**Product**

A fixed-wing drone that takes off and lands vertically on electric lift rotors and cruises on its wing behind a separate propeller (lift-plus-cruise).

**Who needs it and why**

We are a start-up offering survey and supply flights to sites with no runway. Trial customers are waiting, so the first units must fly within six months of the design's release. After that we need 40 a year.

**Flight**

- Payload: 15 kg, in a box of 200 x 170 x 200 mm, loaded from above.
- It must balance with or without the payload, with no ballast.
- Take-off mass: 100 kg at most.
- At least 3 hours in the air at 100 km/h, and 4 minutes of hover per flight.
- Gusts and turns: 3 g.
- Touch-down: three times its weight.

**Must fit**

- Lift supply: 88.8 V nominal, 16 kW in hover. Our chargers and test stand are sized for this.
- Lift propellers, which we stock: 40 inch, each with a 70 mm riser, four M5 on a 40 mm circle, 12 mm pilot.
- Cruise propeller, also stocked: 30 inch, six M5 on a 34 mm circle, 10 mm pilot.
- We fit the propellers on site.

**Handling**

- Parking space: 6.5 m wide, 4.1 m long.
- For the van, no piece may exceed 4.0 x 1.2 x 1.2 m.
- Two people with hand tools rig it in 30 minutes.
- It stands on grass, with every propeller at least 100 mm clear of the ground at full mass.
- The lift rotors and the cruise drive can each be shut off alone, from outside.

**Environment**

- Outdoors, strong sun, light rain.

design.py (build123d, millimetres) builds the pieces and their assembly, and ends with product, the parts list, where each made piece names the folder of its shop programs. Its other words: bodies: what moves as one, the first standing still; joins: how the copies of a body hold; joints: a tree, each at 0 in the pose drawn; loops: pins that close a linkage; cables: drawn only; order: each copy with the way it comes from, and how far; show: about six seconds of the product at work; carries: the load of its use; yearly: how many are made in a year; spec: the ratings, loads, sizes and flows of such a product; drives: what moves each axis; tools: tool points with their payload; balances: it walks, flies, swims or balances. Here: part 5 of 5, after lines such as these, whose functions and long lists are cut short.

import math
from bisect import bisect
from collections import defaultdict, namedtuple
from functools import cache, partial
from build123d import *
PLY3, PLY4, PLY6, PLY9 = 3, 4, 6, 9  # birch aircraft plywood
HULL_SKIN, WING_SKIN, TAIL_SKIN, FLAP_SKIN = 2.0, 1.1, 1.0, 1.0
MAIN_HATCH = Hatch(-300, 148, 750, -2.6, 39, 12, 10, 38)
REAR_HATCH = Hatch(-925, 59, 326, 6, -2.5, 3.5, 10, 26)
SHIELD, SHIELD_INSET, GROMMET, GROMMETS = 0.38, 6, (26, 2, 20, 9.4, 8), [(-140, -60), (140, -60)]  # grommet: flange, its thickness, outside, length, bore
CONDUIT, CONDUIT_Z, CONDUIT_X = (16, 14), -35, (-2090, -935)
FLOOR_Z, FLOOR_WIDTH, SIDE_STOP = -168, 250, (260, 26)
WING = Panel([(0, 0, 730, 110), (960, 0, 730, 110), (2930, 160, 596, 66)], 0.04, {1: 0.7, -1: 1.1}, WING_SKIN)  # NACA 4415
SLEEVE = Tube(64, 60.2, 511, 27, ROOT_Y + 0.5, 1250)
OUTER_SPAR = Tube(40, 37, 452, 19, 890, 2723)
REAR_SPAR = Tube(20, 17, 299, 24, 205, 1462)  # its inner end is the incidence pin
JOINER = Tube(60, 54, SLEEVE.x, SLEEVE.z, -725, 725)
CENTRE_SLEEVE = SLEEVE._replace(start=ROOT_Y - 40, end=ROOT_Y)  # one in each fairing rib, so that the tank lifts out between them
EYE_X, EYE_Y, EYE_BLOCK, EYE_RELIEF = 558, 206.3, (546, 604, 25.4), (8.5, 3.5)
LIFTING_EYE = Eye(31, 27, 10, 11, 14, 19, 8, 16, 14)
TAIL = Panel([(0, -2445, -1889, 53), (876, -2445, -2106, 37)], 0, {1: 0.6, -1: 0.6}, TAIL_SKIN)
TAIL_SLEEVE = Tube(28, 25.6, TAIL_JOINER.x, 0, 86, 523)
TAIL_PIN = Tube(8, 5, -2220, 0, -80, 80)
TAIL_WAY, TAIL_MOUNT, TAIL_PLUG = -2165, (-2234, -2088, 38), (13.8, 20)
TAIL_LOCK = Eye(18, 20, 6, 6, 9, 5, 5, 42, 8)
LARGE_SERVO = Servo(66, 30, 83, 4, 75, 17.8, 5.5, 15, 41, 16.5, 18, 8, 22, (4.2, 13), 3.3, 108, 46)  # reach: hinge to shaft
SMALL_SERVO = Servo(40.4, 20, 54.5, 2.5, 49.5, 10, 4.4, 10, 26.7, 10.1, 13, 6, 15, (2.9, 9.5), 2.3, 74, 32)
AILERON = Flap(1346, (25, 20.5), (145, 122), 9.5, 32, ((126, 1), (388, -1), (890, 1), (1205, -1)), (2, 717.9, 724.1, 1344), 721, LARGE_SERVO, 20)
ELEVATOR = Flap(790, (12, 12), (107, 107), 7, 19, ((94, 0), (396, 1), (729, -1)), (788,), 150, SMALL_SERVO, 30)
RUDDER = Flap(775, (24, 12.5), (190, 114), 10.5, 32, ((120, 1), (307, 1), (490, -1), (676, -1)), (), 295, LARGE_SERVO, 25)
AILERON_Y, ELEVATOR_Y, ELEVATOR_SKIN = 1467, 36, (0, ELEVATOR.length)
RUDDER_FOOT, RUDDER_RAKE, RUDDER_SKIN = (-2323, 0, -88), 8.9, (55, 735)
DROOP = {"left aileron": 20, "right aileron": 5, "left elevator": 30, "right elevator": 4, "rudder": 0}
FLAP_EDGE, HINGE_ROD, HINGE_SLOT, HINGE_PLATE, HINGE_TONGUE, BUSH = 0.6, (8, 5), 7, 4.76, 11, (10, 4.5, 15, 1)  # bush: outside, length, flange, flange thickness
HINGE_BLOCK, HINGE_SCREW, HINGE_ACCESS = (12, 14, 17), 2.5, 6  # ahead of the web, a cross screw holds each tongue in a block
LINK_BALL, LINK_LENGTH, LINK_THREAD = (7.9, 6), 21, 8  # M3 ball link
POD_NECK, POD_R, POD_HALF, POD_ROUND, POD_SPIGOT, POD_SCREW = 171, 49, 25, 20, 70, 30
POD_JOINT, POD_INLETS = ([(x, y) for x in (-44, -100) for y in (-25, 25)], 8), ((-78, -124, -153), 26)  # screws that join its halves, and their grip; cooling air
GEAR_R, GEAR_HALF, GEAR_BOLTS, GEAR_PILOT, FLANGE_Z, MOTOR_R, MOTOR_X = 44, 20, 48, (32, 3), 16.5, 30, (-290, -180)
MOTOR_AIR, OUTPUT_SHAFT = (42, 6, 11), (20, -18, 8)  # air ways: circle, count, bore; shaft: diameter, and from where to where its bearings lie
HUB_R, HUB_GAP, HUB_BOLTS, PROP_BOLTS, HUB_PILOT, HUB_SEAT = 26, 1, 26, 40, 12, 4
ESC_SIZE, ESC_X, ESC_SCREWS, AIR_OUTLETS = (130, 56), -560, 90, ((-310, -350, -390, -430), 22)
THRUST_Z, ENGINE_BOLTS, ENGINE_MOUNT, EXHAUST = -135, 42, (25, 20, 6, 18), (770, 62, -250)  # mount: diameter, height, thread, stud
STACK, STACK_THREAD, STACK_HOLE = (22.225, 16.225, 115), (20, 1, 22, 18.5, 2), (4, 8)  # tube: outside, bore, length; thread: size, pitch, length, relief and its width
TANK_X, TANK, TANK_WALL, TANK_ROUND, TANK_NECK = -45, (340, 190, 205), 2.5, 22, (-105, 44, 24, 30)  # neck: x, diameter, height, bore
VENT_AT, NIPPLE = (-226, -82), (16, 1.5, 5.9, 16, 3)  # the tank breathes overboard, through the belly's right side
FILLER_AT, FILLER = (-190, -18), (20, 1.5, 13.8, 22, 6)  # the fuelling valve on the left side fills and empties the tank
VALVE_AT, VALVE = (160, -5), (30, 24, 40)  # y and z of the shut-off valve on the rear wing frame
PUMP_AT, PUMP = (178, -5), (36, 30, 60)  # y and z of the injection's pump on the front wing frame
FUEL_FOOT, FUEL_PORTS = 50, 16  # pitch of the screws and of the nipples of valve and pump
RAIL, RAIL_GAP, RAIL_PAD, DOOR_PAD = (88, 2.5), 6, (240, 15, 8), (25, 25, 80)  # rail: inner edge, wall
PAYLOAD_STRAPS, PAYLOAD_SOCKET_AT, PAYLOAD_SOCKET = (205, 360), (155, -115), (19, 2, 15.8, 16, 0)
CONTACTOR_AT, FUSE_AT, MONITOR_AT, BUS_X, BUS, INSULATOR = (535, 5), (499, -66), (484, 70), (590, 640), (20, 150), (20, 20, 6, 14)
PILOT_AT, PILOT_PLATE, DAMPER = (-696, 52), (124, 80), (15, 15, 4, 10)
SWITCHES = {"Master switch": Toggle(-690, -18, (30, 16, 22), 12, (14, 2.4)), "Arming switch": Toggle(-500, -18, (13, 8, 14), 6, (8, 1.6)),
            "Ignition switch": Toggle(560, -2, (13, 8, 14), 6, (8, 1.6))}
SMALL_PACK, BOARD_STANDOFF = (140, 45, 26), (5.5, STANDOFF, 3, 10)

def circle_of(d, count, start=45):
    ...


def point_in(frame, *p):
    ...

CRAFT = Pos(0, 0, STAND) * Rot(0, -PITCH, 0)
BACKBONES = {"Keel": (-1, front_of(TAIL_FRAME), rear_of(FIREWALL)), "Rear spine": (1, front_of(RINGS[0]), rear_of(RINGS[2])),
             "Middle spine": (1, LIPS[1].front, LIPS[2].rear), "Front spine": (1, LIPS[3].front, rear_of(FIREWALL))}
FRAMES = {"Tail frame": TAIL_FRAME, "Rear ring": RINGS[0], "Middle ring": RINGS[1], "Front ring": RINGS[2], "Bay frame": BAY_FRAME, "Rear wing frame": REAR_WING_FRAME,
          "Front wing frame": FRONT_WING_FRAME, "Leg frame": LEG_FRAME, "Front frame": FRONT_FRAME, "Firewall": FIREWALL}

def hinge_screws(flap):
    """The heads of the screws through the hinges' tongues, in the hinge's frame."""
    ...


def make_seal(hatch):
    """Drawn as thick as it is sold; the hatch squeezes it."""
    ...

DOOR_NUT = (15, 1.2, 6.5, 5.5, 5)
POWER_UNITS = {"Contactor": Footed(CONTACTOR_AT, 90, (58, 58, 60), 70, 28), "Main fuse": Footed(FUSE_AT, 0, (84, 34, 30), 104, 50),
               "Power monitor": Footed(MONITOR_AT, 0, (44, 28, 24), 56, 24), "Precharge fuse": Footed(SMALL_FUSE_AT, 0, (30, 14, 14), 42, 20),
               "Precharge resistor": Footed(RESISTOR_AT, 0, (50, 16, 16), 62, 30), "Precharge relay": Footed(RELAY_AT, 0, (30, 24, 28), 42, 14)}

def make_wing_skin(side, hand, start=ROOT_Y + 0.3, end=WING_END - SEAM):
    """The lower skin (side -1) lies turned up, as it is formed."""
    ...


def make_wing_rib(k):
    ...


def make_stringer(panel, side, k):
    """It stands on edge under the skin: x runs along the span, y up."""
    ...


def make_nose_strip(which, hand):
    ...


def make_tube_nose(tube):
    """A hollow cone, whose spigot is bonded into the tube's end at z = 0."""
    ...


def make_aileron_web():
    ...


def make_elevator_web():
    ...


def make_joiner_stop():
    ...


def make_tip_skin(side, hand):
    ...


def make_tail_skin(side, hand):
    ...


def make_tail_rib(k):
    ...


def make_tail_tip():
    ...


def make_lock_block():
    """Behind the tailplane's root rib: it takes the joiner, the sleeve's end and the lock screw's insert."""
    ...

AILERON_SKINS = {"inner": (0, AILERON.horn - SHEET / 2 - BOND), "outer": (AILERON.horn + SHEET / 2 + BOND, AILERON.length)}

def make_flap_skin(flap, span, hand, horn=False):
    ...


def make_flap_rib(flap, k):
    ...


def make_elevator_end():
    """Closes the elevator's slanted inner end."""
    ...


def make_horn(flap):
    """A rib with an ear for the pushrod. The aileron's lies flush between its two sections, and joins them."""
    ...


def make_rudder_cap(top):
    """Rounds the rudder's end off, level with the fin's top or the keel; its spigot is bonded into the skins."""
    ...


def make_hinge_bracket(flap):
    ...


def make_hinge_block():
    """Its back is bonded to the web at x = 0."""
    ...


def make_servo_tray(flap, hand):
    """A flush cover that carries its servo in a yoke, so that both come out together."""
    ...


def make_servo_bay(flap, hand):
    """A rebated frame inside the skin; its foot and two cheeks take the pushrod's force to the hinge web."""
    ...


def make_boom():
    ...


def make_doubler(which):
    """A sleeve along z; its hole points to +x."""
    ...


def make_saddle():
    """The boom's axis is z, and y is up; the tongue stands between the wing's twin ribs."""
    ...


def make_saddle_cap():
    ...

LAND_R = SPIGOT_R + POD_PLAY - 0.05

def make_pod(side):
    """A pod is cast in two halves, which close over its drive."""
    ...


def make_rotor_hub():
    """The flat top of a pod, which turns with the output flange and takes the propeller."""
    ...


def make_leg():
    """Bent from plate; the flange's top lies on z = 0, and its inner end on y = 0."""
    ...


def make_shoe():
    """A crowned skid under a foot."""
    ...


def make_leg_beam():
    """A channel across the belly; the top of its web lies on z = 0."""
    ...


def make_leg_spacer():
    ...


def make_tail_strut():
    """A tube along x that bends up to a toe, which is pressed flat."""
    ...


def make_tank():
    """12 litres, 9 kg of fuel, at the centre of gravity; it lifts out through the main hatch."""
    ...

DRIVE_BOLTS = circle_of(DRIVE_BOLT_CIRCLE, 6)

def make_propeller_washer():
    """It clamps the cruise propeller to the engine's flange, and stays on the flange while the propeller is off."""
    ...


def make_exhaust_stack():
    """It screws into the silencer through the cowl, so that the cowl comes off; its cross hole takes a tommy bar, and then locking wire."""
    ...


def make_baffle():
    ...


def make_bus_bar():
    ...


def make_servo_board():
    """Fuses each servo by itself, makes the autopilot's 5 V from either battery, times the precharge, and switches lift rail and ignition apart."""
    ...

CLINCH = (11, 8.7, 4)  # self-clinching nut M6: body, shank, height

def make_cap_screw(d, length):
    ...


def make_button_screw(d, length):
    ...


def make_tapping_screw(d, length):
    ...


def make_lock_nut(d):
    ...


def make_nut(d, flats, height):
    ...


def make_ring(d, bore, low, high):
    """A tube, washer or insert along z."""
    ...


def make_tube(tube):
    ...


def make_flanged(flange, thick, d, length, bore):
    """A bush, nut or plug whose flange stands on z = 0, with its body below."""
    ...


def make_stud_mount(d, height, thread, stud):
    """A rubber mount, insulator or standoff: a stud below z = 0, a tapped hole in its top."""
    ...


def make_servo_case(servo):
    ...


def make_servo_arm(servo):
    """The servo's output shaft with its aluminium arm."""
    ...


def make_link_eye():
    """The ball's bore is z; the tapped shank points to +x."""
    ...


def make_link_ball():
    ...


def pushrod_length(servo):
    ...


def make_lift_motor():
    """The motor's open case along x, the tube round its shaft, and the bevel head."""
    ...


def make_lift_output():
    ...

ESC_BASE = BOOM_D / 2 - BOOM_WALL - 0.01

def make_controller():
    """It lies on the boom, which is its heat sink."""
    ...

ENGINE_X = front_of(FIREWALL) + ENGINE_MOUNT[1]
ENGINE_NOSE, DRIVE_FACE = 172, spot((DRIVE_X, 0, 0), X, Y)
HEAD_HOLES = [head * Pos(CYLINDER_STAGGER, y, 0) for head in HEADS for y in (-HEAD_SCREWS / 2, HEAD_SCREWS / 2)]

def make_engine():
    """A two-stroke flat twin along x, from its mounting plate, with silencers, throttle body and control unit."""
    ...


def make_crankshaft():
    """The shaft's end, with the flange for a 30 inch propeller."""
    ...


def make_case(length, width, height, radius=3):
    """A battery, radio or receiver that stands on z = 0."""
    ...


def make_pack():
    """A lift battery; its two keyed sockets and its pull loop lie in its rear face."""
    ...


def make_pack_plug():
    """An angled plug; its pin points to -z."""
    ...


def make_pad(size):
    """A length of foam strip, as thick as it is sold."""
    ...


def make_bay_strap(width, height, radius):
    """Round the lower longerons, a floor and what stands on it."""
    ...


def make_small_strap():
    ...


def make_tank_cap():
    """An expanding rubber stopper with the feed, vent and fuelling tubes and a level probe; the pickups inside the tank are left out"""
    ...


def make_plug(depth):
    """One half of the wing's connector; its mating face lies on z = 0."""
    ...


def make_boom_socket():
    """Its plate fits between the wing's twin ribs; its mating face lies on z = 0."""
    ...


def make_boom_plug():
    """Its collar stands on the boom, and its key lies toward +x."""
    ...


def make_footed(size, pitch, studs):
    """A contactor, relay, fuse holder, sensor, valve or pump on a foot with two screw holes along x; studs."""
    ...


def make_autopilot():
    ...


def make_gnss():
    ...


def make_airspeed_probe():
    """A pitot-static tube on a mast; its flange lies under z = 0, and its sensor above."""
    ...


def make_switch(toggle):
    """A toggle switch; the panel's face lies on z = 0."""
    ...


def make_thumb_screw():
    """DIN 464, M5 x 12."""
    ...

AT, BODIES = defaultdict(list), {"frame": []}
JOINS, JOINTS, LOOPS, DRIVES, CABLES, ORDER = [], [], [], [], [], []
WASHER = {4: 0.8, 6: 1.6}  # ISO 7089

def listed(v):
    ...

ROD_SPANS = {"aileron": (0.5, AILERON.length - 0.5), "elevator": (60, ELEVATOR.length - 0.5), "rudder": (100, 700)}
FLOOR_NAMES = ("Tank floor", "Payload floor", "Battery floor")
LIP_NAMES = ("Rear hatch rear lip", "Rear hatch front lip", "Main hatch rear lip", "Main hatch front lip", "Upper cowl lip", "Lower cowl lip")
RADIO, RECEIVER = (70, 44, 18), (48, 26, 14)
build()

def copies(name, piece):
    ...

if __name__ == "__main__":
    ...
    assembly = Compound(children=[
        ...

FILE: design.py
        *copies("Right lower wing skin", make_wing_skin(-1, 1)),  # Right lower wing skin
        *copies("Right upper tip skin", make_tip_skin(1, -1)),  # Right upper tip skin
        *copies("Right lower tip skin", make_tip_skin(-1, 1)),  # Right lower tip skin
        *copies("Wing rib 1", make_wing_rib(0)),  # Wing rib 1
        *copies("Wing rib 2", make_wing_rib(1)),  # Wing rib 2
        *copies("Wing rib 3", make_wing_rib(2)),  # Wing rib 3
        *copies("Wing rib 4", make_wing_rib(3)),  # Wing rib 4
        *copies("Wing rib 5", make_wing_rib(4)),  # Wing rib 5
        *copies("Wing rib 6", make_wing_rib(5)),  # Wing rib 6
        *copies("Wing rib 7", make_wing_rib(6)),  # Wing rib 7
        *copies("Wing rib 8", make_wing_rib(7)),  # Wing rib 8
        *copies("Wing rib 9", make_wing_rib(8)),  # Wing rib 9
        *copies("Wing rib 10", make_wing_rib(9)),  # Wing rib 10
        *copies("Wing rib 11", make_wing_rib(10)),  # Wing rib 11
        *copies("Aileron web", make_aileron_web()),  # Aileron web
        *copies("Joiner stop", make_joiner_stop()),  # Joiner stop
        *copies("Upper stringer 1", make_stringer(WING, 1, 0)),  # Upper stringer 1
        *copies("Upper stringer 2", make_stringer(WING, 1, 1)),  # Upper stringer 2
        *copies("Upper stringer 3", make_stringer(WING, 1, 2)),  # Upper stringer 3
        *copies("Upper stringer 4", make_stringer(WING, 1, 3)),  # Upper stringer 4
        *copies("Upper stringer 5", make_stringer(WING, 1, 4)),  # Upper stringer 5
        *copies("Upper stringer 6", make_stringer(WING, 1, 5)),  # Upper stringer 6
        *copies("Upper stringer 7", make_stringer(WING, 1, 6)),  # Upper stringer 7
        *copies("Upper stringer 8", make_stringer(WING, 1, 7)),  # Upper stringer 8
        *copies("Upper stringer 9", make_stringer(WING, 1, 8)),  # Upper stringer 9
        *copies("Lower stringer 1", make_stringer(WING, -1, 0)),  # Lower stringer 1
        *copies("Lower stringer 2", make_stringer(WING, -1, 1)),  # Lower stringer 2
        *copies("Lower stringer 3", make_stringer(WING, -1, 2)),  # Lower stringer 3
        *copies("Lower stringer 4", make_stringer(WING, -1, 3)),  # Lower stringer 4
        *copies("Lower stringer 5", make_stringer(WING, -1, 4)),  # Lower stringer 5
        *copies("Lower stringer 6", make_stringer(WING, -1, 5)),  # Lower stringer 6
        *copies("Lower stringer 7", make_stringer(WING, -1, 6)),  # Lower stringer 7
        *copies("Lower stringer 8", make_stringer(WING, -1, 7)),  # Lower stringer 8
        *copies("Lower stringer 9", make_stringer(WING, -1, 8)),  # Lower stringer 9
        *copies("Inner nose strip", make_nose_strip("inner", 1)),  # Inner nose strip
        *copies("Left nose strip", make_nose_strip("outer", 1)),  # Left nose strip
        *copies("Right nose strip", make_nose_strip("outer", -1)),  # Right nose strip
        *copies("Joiner nose", make_tube_nose(JOINER)),  # Joiner nose
        *copies("Pin nose", make_tube_nose(REAR_SPAR)),  # Pin nose
        *copies("Left upper tail skin", make_tail_skin(1, 1)),  # Left upper tail skin
        *copies("Left lower tail skin", make_tail_skin(-1, -1)),  # Left lower tail skin
        *copies("Right upper tail skin", make_tail_skin(1, -1)),  # Right upper tail skin
        *copies("Right lower tail skin", make_tail_skin(-1, 1)),  # Right lower tail skin
        *copies("Tail rib 1", make_tail_rib(0)),  # Tail rib 1
        *copies("Tail rib 2", make_tail_rib(1)),  # Tail rib 2
        *copies("Tail rib 3", make_tail_rib(2)),  # Tail rib 3
        *copies("Tail rib 4", make_tail_rib(3)),  # Tail rib 4
        *copies("Elevator web", make_elevator_web()),  # Elevator web
        *copies("Tail stringer 1", make_stringer(TAIL, 1, 0)),  # Tail stringer 1
        *copies("Tail stringer 2", make_stringer(TAIL, 1, 1)),  # Tail stringer 2
        *copies("Tail stringer 3", make_stringer(TAIL, 1, 2)),  # Tail stringer 3
        *copies("Tail tip", make_tail_tip()),  # Tail tip
        *copies("Lock block", make_lock_block()),  # Lock block
        *copies("Left inner aileron skin", make_flap_skin(AILERON, AILERON_SKINS["inner"], 1)),  # Left inner aileron skin
        *copies("Left outer aileron skin", make_flap_skin(AILERON, AILERON_SKINS["outer"], 1)),  # Left outer aileron skin
        *copies("Left upper elevator skin", make_flap_skin(ELEVATOR, ELEVATOR_SKIN, 1)),  # Left upper elevator skin
        *copies("Left lower elevator skin", make_flap_skin(ELEVATOR, ELEVATOR_SKIN, -1, True)),  # Left lower elevator skin
        *copies("Right inner aileron skin", make_flap_skin(AILERON, AILERON_SKINS["inner"], -1)),  # Right inner aileron skin
        *copies("Right outer aileron skin", make_flap_skin(AILERON, AILERON_SKINS["outer"], -1)),  # Right outer aileron skin
        *copies("Right upper elevator skin", make_flap_skin(ELEVATOR, ELEVATOR_SKIN, -1)),  # Right upper elevator skin
        *copies("Right lower elevator skin", make_flap_skin(ELEVATOR, ELEVATOR_SKIN, 1, True)),  # Right lower elevator skin
        *copies("Right rudder skin", make_flap_skin(RUDDER, RUDDER_SKIN, 1)),  # Right rudder skin
        *copies("Left rudder skin", make_flap_skin(RUDDER, RUDDER_SKIN, -1, True)),  # Left rudder skin
        *copies("Aileron rib 1", make_flap_rib(AILERON, 0)),  # Aileron rib 1
        *copies("Aileron rib 2", make_flap_rib(AILERON, 1)),  # Aileron rib 2
        *copies("Aileron rib 3", make_flap_rib(AILERON, 2)),  # Aileron rib 3
        *copies("Aileron rib 4", make_flap_rib(AILERON, 3)),  # Aileron rib 4
        *copies("Aileron rib 5", make_flap_rib(AILERON, 4)),  # Aileron rib 5
        *copies("Aileron rib 6", make_flap_rib(AILERON, 5)),  # Aileron rib 6
        *copies("Aileron rib 7", make_flap_rib(AILERON, 6)),  # Aileron rib 7
        *copies("Aileron rib 8", make_flap_rib(AILERON, 7)),  # Aileron rib 8
        *copies("Elevator rib", make_flap_rib(ELEVATOR, 0)),  # Elevator rib
        *copies("Elevator end", make_elevator_end()),  # Elevator end
        *copies("Rudder rib 1", make_flap_rib(RUDDER, 0)),  # Rudder rib 1
        *copies("Rudder rib 2", make_flap_rib(RUDDER, 1)),  # Rudder rib 2
        *copies("Rudder rib 3", make_flap_rib(RUDDER, 2)),  # Rudder rib 3
        *copies("Rudder rib 4", make_flap_rib(RUDDER, 3)),  # Rudder rib 4
        *copies("Aileron horn", make_horn(AILERON)),  # Aileron horn
        *copies("Elevator horn", make_horn(ELEVATOR)),  # Elevator horn
        *copies("Rudder horn", make_horn(RUDDER)),  # Rudder horn
        *copies("Rudder top", make_rudder_cap(True)),  # Rudder top
        *copies("Rudder foot", make_rudder_cap(False)),  # Rudder foot
        *copies("Large hinge bracket", make_hinge_bracket(AILERON)),  # Large hinge bracket
        *copies("Small hinge bracket", make_hinge_bracket(ELEVATOR)),  # Small hinge bracket
        *copies("Hinge block", make_hinge_block()),  # Hinge block
        *copies("Left aileron servo bay", make_servo_bay(AILERON, 1)),  # Left aileron servo bay
        *copies("Left aileron servo tray", make_servo_tray(AILERON, 1)),  # Left aileron servo tray
        *copies("Right aileron servo bay", make_servo_bay(AILERON, -1)),  # Right aileron servo bay
        *copies("Right aileron servo tray", make_servo_tray(AILERON, -1)),  # Right aileron servo tray
        *copies("Left elevator servo bay", make_servo_bay(ELEVATOR, 1)),  # Left elevator servo bay
        *copies("Left elevator servo tray", make_servo_tray(ELEVATOR, 1)),  # Left elevator servo tray
        *copies("Right elevator servo bay", make_servo_bay(ELEVATOR, -1)),  # Right elevator servo bay
        *copies("Right elevator servo tray", make_servo_tray(ELEVATOR, -1)),  # Right elevator servo tray
        *copies("Rudder servo bay", make_servo_bay(RUDDER, 1)),  # Rudder servo bay
        *copies("Rudder servo tray", make_servo_tray(RUDDER, 1)),  # Rudder servo tray
        *copies("Boom", make_boom()),  # Boom
        *copies("Front doubler", make_doubler("Front")),  # Front doubler
        *copies("Rear doubler", make_doubler("Rear")),  # Rear doubler
        *copies("Saddle", make_saddle()),  # Saddle
        *copies("Saddle cap", make_saddle_cap()),  # Saddle cap
        *copies("Pod", make_pod(-1)),  # Pod
        *copies("Pod top", make_pod(1)),  # Pod top
        *copies("Rotor hub", make_rotor_hub()),  # Rotor hub
        *copies("Leg", make_leg()),  # Leg
        *copies("Shoe", make_shoe()),  # Shoe
        *copies("Leg beam", make_leg_beam()),  # Leg beam
        *copies("Leg spacer", make_leg_spacer()),  # Leg spacer
        *copies("Tail strut", make_tail_strut()),  # Tail strut
        *copies("Tank", make_tank()),  # Tank
        *copies("Exhaust stack", make_exhaust_stack()),  # Exhaust stack
        *copies("Baffle", make_baffle()),  # Baffle
        *copies("Propeller washer", make_propeller_washer()),  # Propeller washer
        *copies("Bus bar", make_bus_bar()),  # Bus bar
        *copies("Servo board", make_servo_board()),  # Servo board
        *copies("Wing joiner", make_tube(JOINER)),  # Wing joiner
        *copies("Centre sleeve", make_tube(CENTRE_SLEEVE)),  # Centre sleeve
        *copies("Wing sleeve", make_tube(SLEEVE)),  # Wing sleeve
        *copies("Outer spar", make_tube(OUTER_SPAR)),  # Outer spar
        *copies("Rear spar", make_tube(REAR_SPAR)),  # Rear spar
        *copies("Tail sleeve", make_tube(TAIL_SLEEVE)),  # Tail sleeve
        *copies("Tail pin", make_tube(TAIL_PIN)),  # Tail pin
        *copies("Conduit", make_ring(*CONDUIT, *CONDUIT_X)),  # Conduit
        *copies("Aileron hinge rod", make_ring(*HINGE_ROD, *ROD_SPANS["aileron"])),  # Aileron hinge rod
        *copies("Elevator hinge rod", make_ring(*HINGE_ROD, *ROD_SPANS["elevator"])),  # Elevator hinge rod
        *copies("Rudder hinge rod", make_ring(*HINGE_ROD, *ROD_SPANS["rudder"])),  # Rudder hinge rod
        *copies("Hinge bush", make_flanged(BUSH[2], BUSH[3], BUSH[0], BUSH[1], HINGE_ROD[0] + 0.06)),  # Hinge bush
        *copies("Large servo", make_servo_case(LARGE_SERVO)),  # Large servo
        *copies("Large servo arm", make_servo_arm(LARGE_SERVO)),  # Large servo arm
        *copies("Small servo", make_servo_case(SMALL_SERVO)),  # Small servo
        *copies("Small servo arm", make_servo_arm(SMALL_SERVO)),  # Small servo arm
        *copies("Large pushrod", make_ring(3, 0, -pushrod_length(LARGE_SERVO), 0)),  # Large pushrod
        *copies("Small pushrod", make_ring(3, 0, -pushrod_length(SMALL_SERVO), 0)),  # Small pushrod
        *copies("Ball link", make_link_eye()),  # Ball link
        *copies("Link ball", make_link_ball()),  # Link ball
        *copies("Lift motor", make_lift_motor()),  # Lift motor
        *copies("Lift output", make_lift_output()),  # Lift output
        *copies("Speed controller", make_controller()),  # Speed controller
        *copies("Engine", make_engine()),  # Engine
        *copies("Crankshaft", make_crankshaft()),  # Crankshaft
        *copies("Engine mount", make_stud_mount(*ENGINE_MOUNT)),  # Engine mount
        *copies("Tank stopper", make_tank_cap()),  # Tank stopper
        *copies("Lift battery", make_pack()),  # Lift battery
        *copies("Bay strap", make_bay_strap(TANK[1], TANK[2], TANK_ROUND)),  # Bay strap
        *copies("Payload strap", make_bay_strap(FLOOR_WIDTH, SIDE_STOP[1] + 0.8, 1)),  # Payload strap
        *copies("Pack plug", make_pack_plug()),  # Pack plug
        *copies("Rail pad", make_pad(RAIL_PAD)),  # Rail pad
        *copies("Door pad", make_pad(DOOR_PAD)),  # Door pad
        *copies("Main hatch seal", make_seal(MAIN_HATCH)),  # Main hatch seal
        *copies("Rear hatch seal", make_seal(REAR_HATCH)),  # Rear hatch seal
        *copies("Contactor", make_footed(*POWER_UNITS["Contactor"][2:])),  # Contactor
        *copies("Main fuse", make_footed(*POWER_UNITS["Main fuse"][2:])),  # Main fuse
        *copies("Precharge resistor", make_footed(*POWER_UNITS["Precharge resistor"][2:])),  # Precharge resistor
        *copies("Precharge relay", make_footed(*POWER_UNITS["Precharge relay"][2:])),  # Precharge relay
        *copies("Precharge fuse", make_footed(*POWER_UNITS["Precharge fuse"][2:])),  # Precharge fuse
        *copies("Power monitor", make_footed(*POWER_UNITS["Power monitor"][2:])),  # Power monitor
        *copies("Fuel valve", make_footed(VALVE, FUEL_FOOT, FUEL_PORTS)),  # Fuel valve
        *copies("Fuel pump", make_footed(PUMP, FUEL_FOOT, FUEL_PORTS)),  # Fuel pump
        *copies("Fuelling valve", make_flanged(*FILLER)),  # Fuelling valve
        *copies("Payload socket", make_flanged(*PAYLOAD_SOCKET)),  # Payload socket
        *copies("Grommet", make_flanged(*GROMMET)),  # Grommet
        *copies("Vent nipple", make_flanged(*NIPPLE)),  # Vent nipple
        *copies("Boom socket", make_boom_socket()),  # Boom socket
        *copies("Boom plug", make_boom_plug()),  # Boom plug
        *copies("Tail socket", make_ring(TAIL_PLUG[0], 0, 0, TAIL_PLUG[1])),  # Tail socket
        *copies("Tail plug", make_ring(TAIL_PLUG[0], 0, 0, TAIL_PLUG[1])),  # Tail plug
        *copies("Insulator", make_stud_mount(*INSULATOR)),  # Insulator
        *copies("Wing socket", make_plug(PLY6)),  # Wing socket
        *copies("Wing plug", make_plug(PLY9)),  # Wing plug
        *copies("Autopilot", make_autopilot()),  # Autopilot
        *copies("Damper", make_stud_mount(*DAMPER)),  # Damper
        *copies("Standoff", make_stud_mount(*BOARD_STANDOFF)),  # Standoff
        *copies("Satellite receiver", make_gnss()),  # Satellite receiver
        *copies("Telemetry radio", make_case(*RADIO)),  # Telemetry radio
        *copies("Control receiver", make_case(*RECEIVER)),  # Control receiver
        *copies("Airspeed probe", make_airspeed_probe()),  # Airspeed probe
        *copies("Servo battery", make_case(*SMALL_PACK)),  # Servo battery
        *copies("Small strap", make_small_strap()),  # Small strap
        *copies("Arming switch", make_switch(SWITCHES["Arming switch"])),  # Arming switch
        *copies("Master switch", make_switch(SWITCHES["Master switch"])),  # Master switch
        *copies("Ignition switch", make_switch(SWITCHES["Ignition switch"])),  # Ignition switch
        *copies("Master switch nut", make_nut(12, *SWITCHES["Master switch"].nut)),  # Master switch nut
        *copies("Switch nut", make_nut(6, *SWITCHES["Arming switch"].nut)),  # Switch nut
        *copies("Tee nut", make_flanged(19, 1.3, 7.7, 7.7, 6)),  # Tee nut
        *copies("Door nut", make_flanged(*DOOR_NUT)),  # Door nut
        *copies("Thumb screw", make_thumb_screw()),  # Thumb screw
        *copies("Clinch nut", make_flanged(CLINCH[0], CLINCH[2], CLINCH[1], 0.9, 6)),  # Clinch nut
        *copies("Insert M4x8", make_ring(5, 4, -8, 0)),  # Insert M4x8
        *copies("Insert M5x8", make_ring(6, 5, -8, 0)),  # Insert M5x8
        *copies("Jam nut M3", make_nut(3, 5.5, 2.4)),  # Jam nut M3
        *copies("Washer M6", make_ring(12, 6.4, 0, WASHER[6])),  # Washer M6
        *copies("Lock nut M3", make_lock_nut(3)),  # Lock nut M3
        *copies("Lock nut M4", make_lock_nut(4)),  # Lock nut M4
        *copies("Lock nut M6", make_lock_nut(6)),  # Lock nut M6
        *copies("Cap screw M2.5x16", make_cap_screw(2.5, 16)),  # Cap screw M2.5x16
        *copies("Cap screw M3x6", make_cap_screw(3, 6)),  # Cap screw M3x6
        *copies("Cap screw M3x16", make_cap_screw(3, 16)),  # Cap screw M3x16
        *copies("Cap screw M4x12", make_cap_screw(4, 12)),  # Cap screw M4x12
        *copies("Cap screw M4x16", make_cap_screw(4, 16)),  # Cap screw M4x16
        *copies("Cap screw M4x30", make_cap_screw(4, 30)),  # Cap screw M4x30
        *copies("Cap screw M5x12", make_cap_screw(5, 12)),  # Cap screw M5x12
        *copies("Cap screw M6x12", make_cap_screw(6, 12)),  # Cap screw M6x12
        *copies("Cap screw M6x16", make_cap_screw(6, 16)),  # Cap screw M6x16
        *copies("Cap screw M6x20", make_cap_screw(6, 20)),  # Cap screw M6x20
        *copies("Cap screw M6x22", make_cap_screw(6, 22)),  # Cap screw M6x22
        *copies("Cap screw M6x25", make_cap_screw(6, 25)),  # Cap screw M6x25
        *copies("Cap screw M6x40", make_cap_screw(6, 40)),  # Cap screw M6x40
        *copies("Cap screw M6x45", make_cap_screw(6, 45)),  # Cap screw M6x45
        *copies("Cap screw M6x75", make_cap_screw(6, 75)),  # Cap screw M6x75
        *copies("Cap screw M6x85", make_cap_screw(6, 85)),  # Cap screw M6x85
        *copies("Button screw M4x8", make_button_screw(4, 8)),  # Button screw M4x8
        *copies("Button screw M4x10", make_button_screw(4, 10)),  # Button screw M4x10
        *copies("Button screw M5x8", make_button_screw(5, 8)),  # Button screw M5x8
        *copies("Button screw M5x10", make_button_screw(5, 10)),  # Button screw M5x10
        *copies("Button screw M5x12", make_button_screw(5, 12)),  # Button screw M5x12
        *copies("Tapping screw 2.9x9.5", make_tapping_screw(2.9, 9.5)),  # Tapping screw 2.9x9.5
        *copies("Tapping screw 4.2x13", make_tapping_screw(4.2, 13)),  # Tapping screw 4.2x13
    ])


# ================================================================ The product

def named(*words):
    """The kinds of pieces whose names hold one of the words."""
    return [name for name in AT if any(word in name for word in words)]


def made(material, finish, names):
    return {name: {"folder": name.lower().replace(" ", "_"), "material": material, "finish": finish} for name in names}


def thread(d, start, end, male=False):
    return {"male": male, "d": d, "pitch": {2.5: 0.45, 3: 0.5, 4: 0.7, 5: 0.8, 6: 1, 8: 1.25, 12: 1, STACK_THREAD[0]: STACK_THREAD[1]}[d], "from": listed(start), "to": listed(end)}


def tapped(d, places, low, high):
    return [thread(d, (x, y, low), (x, y, high)) for x, y in places]


def unit(name, material, finish, grams, threads=()):
    return {"bought": name, "material": material, "finish": finish, "grams": grams} | ({"threads": list(threads)} if threads else {})


def fibre_tube(d, bore, start, end, fibre="carbon"):
    grams = math.pi / 4 * (d * d - bore * bore) * (end - start) * {"carbon": 1.55e-3, "glass": 1.85e-3}[fibre]
    return unit(f"roll-wrapped {fibre} fibre tube {d} x {bore} x {end - start:g}", f"{fibre} fibre", "black plastic", round(grams, 1))


def spar(tube):
    return fibre_tube(tube.d, tube.bore, tube.start, tube.end)


def mount(name, material, grams, d, height, size, stud):
    return unit(name, material, "black plastic", grams, [thread(size, (0, 0, 0), (0, 0, -stud), True), *tapped(size, [(0, 0)], height - min(1.8 * size, height - 2), height)])


LARGE, SMALL = "brushless servo 66 x 30, 9 to 14 V, 8 N m, steel gears 300:1, magnetic sensor, sealed", "brushless servo 40 x 20, 9 to 14 V, 4.5 N m, steel gears 330:1, magnetic sensor, sealed"
MOTOR, TWIN, LINK = "open brushless motor 60 x 110 with fan, 88.8 V, 130 A peak, 140 rpm/V, with 3:1 spiral bevel head 88 x 40 on ball bearings", "two-stroke petrol aero motor, twin cylinder, 100 cm3, 8 kW, with injection, 12.4 V 60 W generator, silencers and control unit", "ball link M3, aluminium with steel ball"
PIECES = {
    **made("ASA", "white paint", [*named(" skin", " side"), "Main hatch", "Rear hatch", "Cowl"]),
    **made("plywood", "birch", [*FRAMES, *FLOOR_NAMES, *named(" rib", " web"), "Power deck", "Avionics deck", "Fin post", "Autopilot plate", "Joiner stop", "Elevator end", "Cleat", "Tank stop",
                               "Side stop", "Battery door"]),

    **made("ASA", "white plastic", named("nose strip")),
    **made("spruce", "spruce", ["Longeron", *BACKBONES, *named("stringer")]),
    **made("PA12", "dark grey plastic", [*LIP_NAMES, *named("servo bay", " sill", "deck rail"), "Left hull splice", "Right hull splice", "Tail mount", "Strut socket", "Lock block", "Hinge block", "Joiner nose", "Pin nose", "Shoe"]),
    **made("PA12", "white paint", [*named("servo tray"), "Tail tip", "Rudder top", "Rudder foot"]),
    **made("aluminium A356", "white paint", ["Pod", "Pod top"]),
    **made("aluminium 6061-T6", "white paint", [*named(" horn"), "Boom", "Saddle", "Saddle cap", "Rotor hub"]),
    **made("aluminium 6061-T6", "aluminium", [*named("bracket", "doubler"), "Eye block", "Leg beam", "Leg spacer", "Exhaust stack", "Propeller washer"]),
    **made("aluminium 7075-T6", "black anodised aluminium", ["Lifting eye", "Tail lock"]),
    **made("aluminium 7075-T6", "white paint", ["Leg"]),
    **made("aluminium 7075-T6", "aluminium", ["Tail joiner"]),
    **made("aluminium 5052-H32", "aluminium", ["Baffle"]),
    **made("stainless steel 304", "stainless steel", ["Fire shield"]),
    **made("alloy steel 42CrMo4", "nickel", ["Tail strut"]),
    **made("HDPE", "white plastic", ["Tank"]),
    **made("copper", "tin", ["Bus bar"]),
    **made("FR4", "green plastic", ["Servo board"]),
    "Wing joiner": spar(JOINER), "Centre sleeve": spar(CENTRE_SLEEVE), "Wing sleeve": spar(SLEEVE), "Outer spar": spar(OUTER_SPAR), "Rear spar": spar(REAR_SPAR),
    "Tail sleeve": spar(TAIL_SLEEVE), "Tail pin": spar(TAIL_PIN), "Conduit": fibre_tube(*CONDUIT, *CONDUIT_X, "glass"),
    **{f"{name.capitalize()} hinge rod": fibre_tube(*HINGE_ROD, *span) for name, span in ROD_SPANS.items()},
    "Hinge bush": unit("flanged plain bush 8 x 10 x 5.5, flange 15, plastic", "acetal (POM)", "dark grey plastic", 0.37),
    "Large servo": unit(LARGE, "aluminium", "black anodised aluminium", 185), "Large servo arm": unit(LARGE, "aluminium", "aluminium", 15),
    "Small servo": unit(SMALL, "aluminium", "black anodised aluminium", 72), "Small servo arm": unit(SMALL, "aluminium", "aluminium", 7),
    "Large pushrod": {"bought": f"ROD M3x{pushrod_length(LARGE_SERVO)}"}, "Small pushrod": {"bought": f"ROD M3x{pushrod_length(SMALL_SERVO)}"},
    "Ball link": unit(LINK, "aluminium", "aluminium", 1.6, [thread(3, (LINK_LENGTH, 0, 0), (LINK_LENGTH - LINK_THREAD - 2, 0, 0))]), "Link ball": unit(LINK, "steel", "steel", 1.4),
    "Lift motor": unit(MOTOR, "aluminium", "black anodised aluminium", 1980, tapped(5, circle_of(GEAR_BOLTS, 4), -GEAR_HALF, 9 - GEAR_HALF)),
    "Lift output": unit(MOTOR, "steel", "steel", 120, tapped(4, circle_of(HUB_BOLTS, 4), OUTPUT_SHAFT[2], FLANGE_Z)),
    "Speed controller": unit("brushless speed controller 120 V 180 A, sensorless, with electric brake", "aluminium", "black anodised aluminium", 480,
                             tapped(4, [(way * ESC_SCREWS / 2, 0) for way in (-1, 1)], -ESC_BASE, 10 - ESC_BASE)),
    "Engine": unit(TWIN, "aluminium", "aluminium", 4700, tapped(STACK_THREAD[0], [(EXHAUST[0] - ENGINE_X, way * EXHAUST[1]) for way in (-1, 1)], EXHAUST[2] - THRUST_Z, EXHAUST[2] - THRUST_Z + STACK_THREAD[2] + 3)
                   + [thread(5, hole.position, point_in(hole, 0, 0, -10)) for hole in HEAD_HOLES]),
    "Crankshaft": unit(TWIN, "steel", "steel", 600, [thread(5, point_in(DRIVE_FACE, x, y, 0), point_in(DRIVE_FACE, x, y, -10)) for x, y in DRIVE_BOLTS]),
    "Engine mount": mount("silicone buffer mount 25 x 20, M6 stud and tapped hole", "silicone", 26, *ENGINE_MOUNT),
    "Tank stopper": unit("expanding tank stopper 30 mm with three tubes and a capacitive level probe, 5 V", "rubber FKM", "black rubber", 50),
    "Fuel valve": unit("solenoid valve for petrol, 6 mm hose, normally closed, 12 V 0.3 A", "aluminium", "aluminium", 70),
    "Fuel pump": unit("self-priming petrol pump with filter and 3 bar regulator, 10 l/h, 6 mm hose, 12 V 0.6 A", "aluminium", "aluminium", 130),
    "Fuelling valve": unit("self-sealing fuelling valve for petrol, 6 mm hose, flush flange", "aluminium", "aluminium", 10),
    "Lift battery": unit("lithium polymer battery 12S 44.4 V 22 Ah 25C, with protection board, thermistor and pull loop", "lithium polymer", "dark grey plastic", 6060),
    "Pack plug": unit("angled keyed battery plug, one pole, 250 A, touch-proof", "plastic", "black plastic", 20),
    "Rail pad": unit("self-adhesive EPDM foam strip 15 x 8, with a slip film", "foam", "black rubber", 4),
    "Door pad": unit("self-adhesive EPDM foam strip 25 x 25", "foam", "black rubber", 7),
    "Main hatch seal": unit("self-adhesive EPDM foam tape 9 x 1.5, 2 m", "foam", "black rubber", 4),
    "Rear hatch seal": unit("self-adhesive EPDM foam tape 9 x 1.5, 1.1 m", "foam", "black rubber", 2),
    "Payload strap": unit("webbing strap 25 mm with hook and loop, 1.2 m", "fabric", "black fabric", 26),
    "Payload socket": unit("keyed panel socket 16 mm, 4 x 5 A", "plastic", "black plastic", 10),
    "Bay strap": unit("webbing strap 25 mm with hook and loop", "fabric", "black fabric", 22),
    "Contactor": unit("sealed DC contactor 500 A 120 V, coil 12 V 0.3 A", "plastic", "black plastic", 400),
    "Main fuse": unit("bolt-down fuse 250 A 125 V DC in its holder", "plastic", "black plastic", 120),
    "Power monitor": unit("Hall power monitor 600 A 120 V with CAN bus and a 12 V 3 A converter", "plastic", "black plastic", 85),
    "Precharge fuse": unit("fuse 5 A 125 V DC in its holder", "plastic", "black plastic", 12),
    "Precharge resistor": unit("self-limiting PTC resistor 22 ohm for inrush, in an aluminium case", "aluminium", "brass", 32),
    "Precharge relay": unit("sealed DC relay 10 A 120 V, coil 12 V 0.1 A, with diode", "plastic", "black plastic", 45),
    "Grommet": unit("silicone sleeve grommet 20 x 8, for a 9.5 mm wall", "silicone", "black rubber", 4),
    "Vent nipple": unit("bulkhead vent nipple for 6 mm hose", "aluminium", "aluminium", 1.2),
    "Boom socket": unit("floating keyed socket 28 mm, 4 x 130 A and 4 signal contacts", "plastic", "black plastic", 40),
    "Boom plug": unit("potted keyed plug 32 mm, 4 x 130 A and 4 signal contacts", "plastic", "black plastic", 35),
    "Tail socket": unit("floating keyed socket 14 mm, 3 x 5 A", "plastic", "black plastic", 5),
    "Tail plug": unit("floating keyed plug 14 mm, 3 x 5 A", "plastic", "black plastic", 5),
    "Insulator": mount("bus bar insulator 20 x 20, M6 stud and tapped hole", "bakelite", 18, *INSULATOR),
    "Wing socket": unit("floating panel socket, 2 x 300 A and 8 x 10 A contacts", "plastic", "black plastic", 55),
    "Wing plug": unit("floating panel plug, 2 x 300 A and 8 x 10 A contacts", "plastic", "black plastic", 55),
    "Autopilot": unit("autopilot 5 V, three inertial sensors, two barometers, 14 outputs", "plastic", "orange plastic", 75),
    "Damper": mount("rubber buffer mount 15 x 15, M4 stud and tapped hole", "rubber", 7, *DAMPER),
    "Standoff": mount("nylon standoff M3 x 8, stud 10", "PA6", 0.3, *BOARD_STANDOFF),
    "Satellite receiver": unit("satellite receiver with compass, 5 V", "plastic", "black plastic", 55),
    "Telemetry radio": unit("telemetry radio 900 MHz 1 W, 5 V", "aluminium", "black anodised aluminium", 60),
    "Control receiver": unit("control receiver 2.4 GHz, 5 V", "plastic", "black plastic", 17),
    "Airspeed probe": unit("pitot-static probe with airspeed sensor, 12 V, CAN bus", "aluminium", "aluminium", 35),
    "Servo battery": unit("lithium polymer battery 3S 11.1 V 5 Ah, with protection board and thermistor", "lithium polymer", "blue plastic", 370),
    "Small strap": unit("webbing strap 25 mm with hook and loop, short", "fabric", "black fabric", 5),
    **{name: unit(f"sealed locking toggle switch, single pole, 28 V {amps} A, bush M{SWITCHES[name].bush}", "plastic", "steel", grams, [thread(SWITCHES[name].bush, (0, 0, -HULL_SKIN), (0, 0, 4.9), True)])
       for name, amps, grams in (("Master switch", 40, 35), ("Arming switch", 5, 5), ("Ignition switch", 5, 5))},
    "Master switch nut": unit("panel nut M12 x 1", "brass", "nickel", 1.2, tapped(12, [(0, 0)], 0, SWITCHES["Master switch"].nut[1])),
    "Switch nut": unit("panel nut M6", "brass", "nickel", 0.3, tapped(6, [(0, 0)], 0, SWITCHES["Arming switch"].nut[1])),
    "Tee nut": unit("tee nut M6 x 9, four prongs, steel", "mild steel", "zinc steel", 3.8, tapped(6, [(0, 0)], -7.7, 1.3)),
    "Door nut": unit("tee nut M5 x 6, four prongs, steel", "mild steel", "zinc steel", 2.2, tapped(5, [(0, 0)], -DOOR_NUT[3], DOOR_NUT[1])),
    "Thumb screw": unit("knurled thumb screw DIN 464 M5 x 12", "stainless steel", "stainless steel", 16, [thread(5, (0, 0, 0), (0, 0, -12), True)]),
    "Clinch nut": {"bought": "CLINCH M6"},
    # Machine screws and eyes that have no lock nut are set with removable thread locker
    **{name: {"bought": name.replace(kind, standard)} for kind, standard in
       {"Cap screw": "ISO4762", "Button screw": "ISO7380", "Tapping screw": "TAPPING", "Lock nut": "ISO10511", "Jam nut": "ISO4032", "Washer": "ISO7089", "Insert": "INSERT"}.items() for name in named(kind)},
}
for kind in named("Button screw"):
    PIECES[kind]["finish"] = "stainless steel"
PIECES["Eye block"]["threads"] = tapped(LIFTING_EYE.thread, [(EYE_X, 0)], -EYE_BLOCK[2] / 2, EYE_BLOCK[2] / 2 - EYE_RELIEF[1])
for kind, side in (("Pod", -1), ("Pod top", 1)):
    PIECES[kind]["threads"] = tapped(5, [(-POD_NECK - POD_SCREW, 0)], side * (MOTOR_R + 0.2), side * LAND_R) + tapped(4, POD_JOINT[0] if side > 0 else [], 0, 11)
for kind, flap in (("Large", AILERON), ("Small", ELEVATOR)):
    PIECES[f"{kind} hinge bracket"]["threads"] = [thread(HINGE_SCREW, *[(hinge_screws(flap)[0].position.X, way * HINGE_TONGUE / 2, 0) for way in (1, -1)])]
PIECES["Exhaust stack"]["threads"] = [thread(STACK_THREAD[0], (0, 0, 0), (0, 0, STACK_THREAD[4] - STACK_THREAD[2]), True)]
for kind, eye in (("Lifting eye", LIFTING_EYE), ("Tail lock", TAIL_LOCK)):
    PIECES[kind]["threads"] = [thread(eye.thread, (0, 0, -eye.shank), (0, 0, eye.threaded - eye.shank), True)]

ROTORS = {"left front rotor": -1, "right front rotor": 1, "left rear rotor": 1, "right rear rotor": -1}  # seen from above, left front and right rear turn clockwise, the other two anticlockwise


def flying(roll, pitch, yaw, lift, cruise):
    surfaces = {"left aileron": -roll, "right aileron": roll, "left elevator": pitch, "right elevator": pitch, "rudder": yaw}
    return {name: DROOP[name] + angle for name, angle in surfaces.items()} | {name: 360 * lift * way for name, way in ROTORS.items()} | {"cruise propeller": 360 * cruise}


product = {
    "name": "Lift-plus-cruise VTOL drone",
    "yearly": 40,
    "pieces": PIECES,
    "bodies": BODIES,
    "joins": JOINS,
    "joints": JOINTS,
    "loops": LOOPS,
    "drives": DRIVES,
    "tools": [{"on": "Payload floor-1", "at": listed(point_in(CRAFT, 280, 0, FLOOR_Z)), "payload_kg": 15}],
    "carries": [{"on": ["Payload floor-1"], "newtons": 150}],
    "balances": True,  # the centre of gravity lies at 27 % of the mean chord with the payload and 36 % without; the neutral point near 50 %
    # Lift rail, 88.8 V, 185 A in hover and 520 A for seconds: two 12S packs in series -> 25 mm2 leads -> slow 250 A fuse -> contactor -> bus bars
    #   -> 16 mm2 leads to each wing's connector -> 10 mm2 leads through each boom's connector to four 180 A controllers -> three phase leads to each
    #   130 A motor. A 5 A fuse, a self-limiting resistor and a relay precharge the bus. The power monitor lies in the minus lead, taps the plus bar, and
    #   tells current, voltage and charge used. Lugs, their boots and the slack at the plugs are left out
    # Servo rail, 11.1 V, 20 A and 30 A for seconds: 3S pack -> master switch -> servo board -> a fuse for each branch: 7.5 A to each wing loom (aileron
    #   servo, airspeed probe, two controller signals) and to the rudder's servo, 5 A to each elevator's servo, 7.5 A to the engine's control unit (throttle,
    #   speed pickup, generator), 3 A to ignition, fuel valve and pump, 3 A to the payload's socket. In flight it draws some 4 A, which the generator gives.
    # Safe rail, 3 A: a branch of its own and the power monitor's 12 V converter, each through a diode, so that either battery keeps the contactor closed.
    # Avionics rail, 5 V, 2 A: the same two sources -> two more diodes -> the board's converter -> autopilot -> satellite receiver, both radios and the tank's level probe.
    #   The airspeed probes, the power monitor and the payload's socket share the autopilot's CAN bus.
    # Stop: the arming switch closes the precharge relay, and a timer closes the contactor 2.4 s later; switched off, it opens both. The ignition switch
    #   feeds ignition, fuel valve and pump alone, so the engine is started with the lift rail dead, and stopped with the rotors running. In series with each
    #   switch lies a relay's break contact, which the autopilot must drive to open: its reset or a broken wire cuts nothing. The master switch cuts the servos.
    "cables": CABLES,
    "order": ORDER,
    "show": [{"move": flying(0, 0, 0, 2, 1), "seconds": 1.2},
             {"move": flying(0, 28, 0, 6, 3), "seconds": 1.2},
             {"move": flying(19, 8, 24, 8, 8), "seconds": 1.2},
             {"move": flying(-19, -15, -24, 8, 13), "seconds": 1.4},
             {"move": flying(0, 0, 0, 12, 15), "seconds": 1.2}],
    "spec": {"grams": 65000,  # estimated: the dry mass of a 90 kg craft that carries 9 kg of fuel and 15 kg of payload
             "volts": 88.8, "watts": 16000},
}
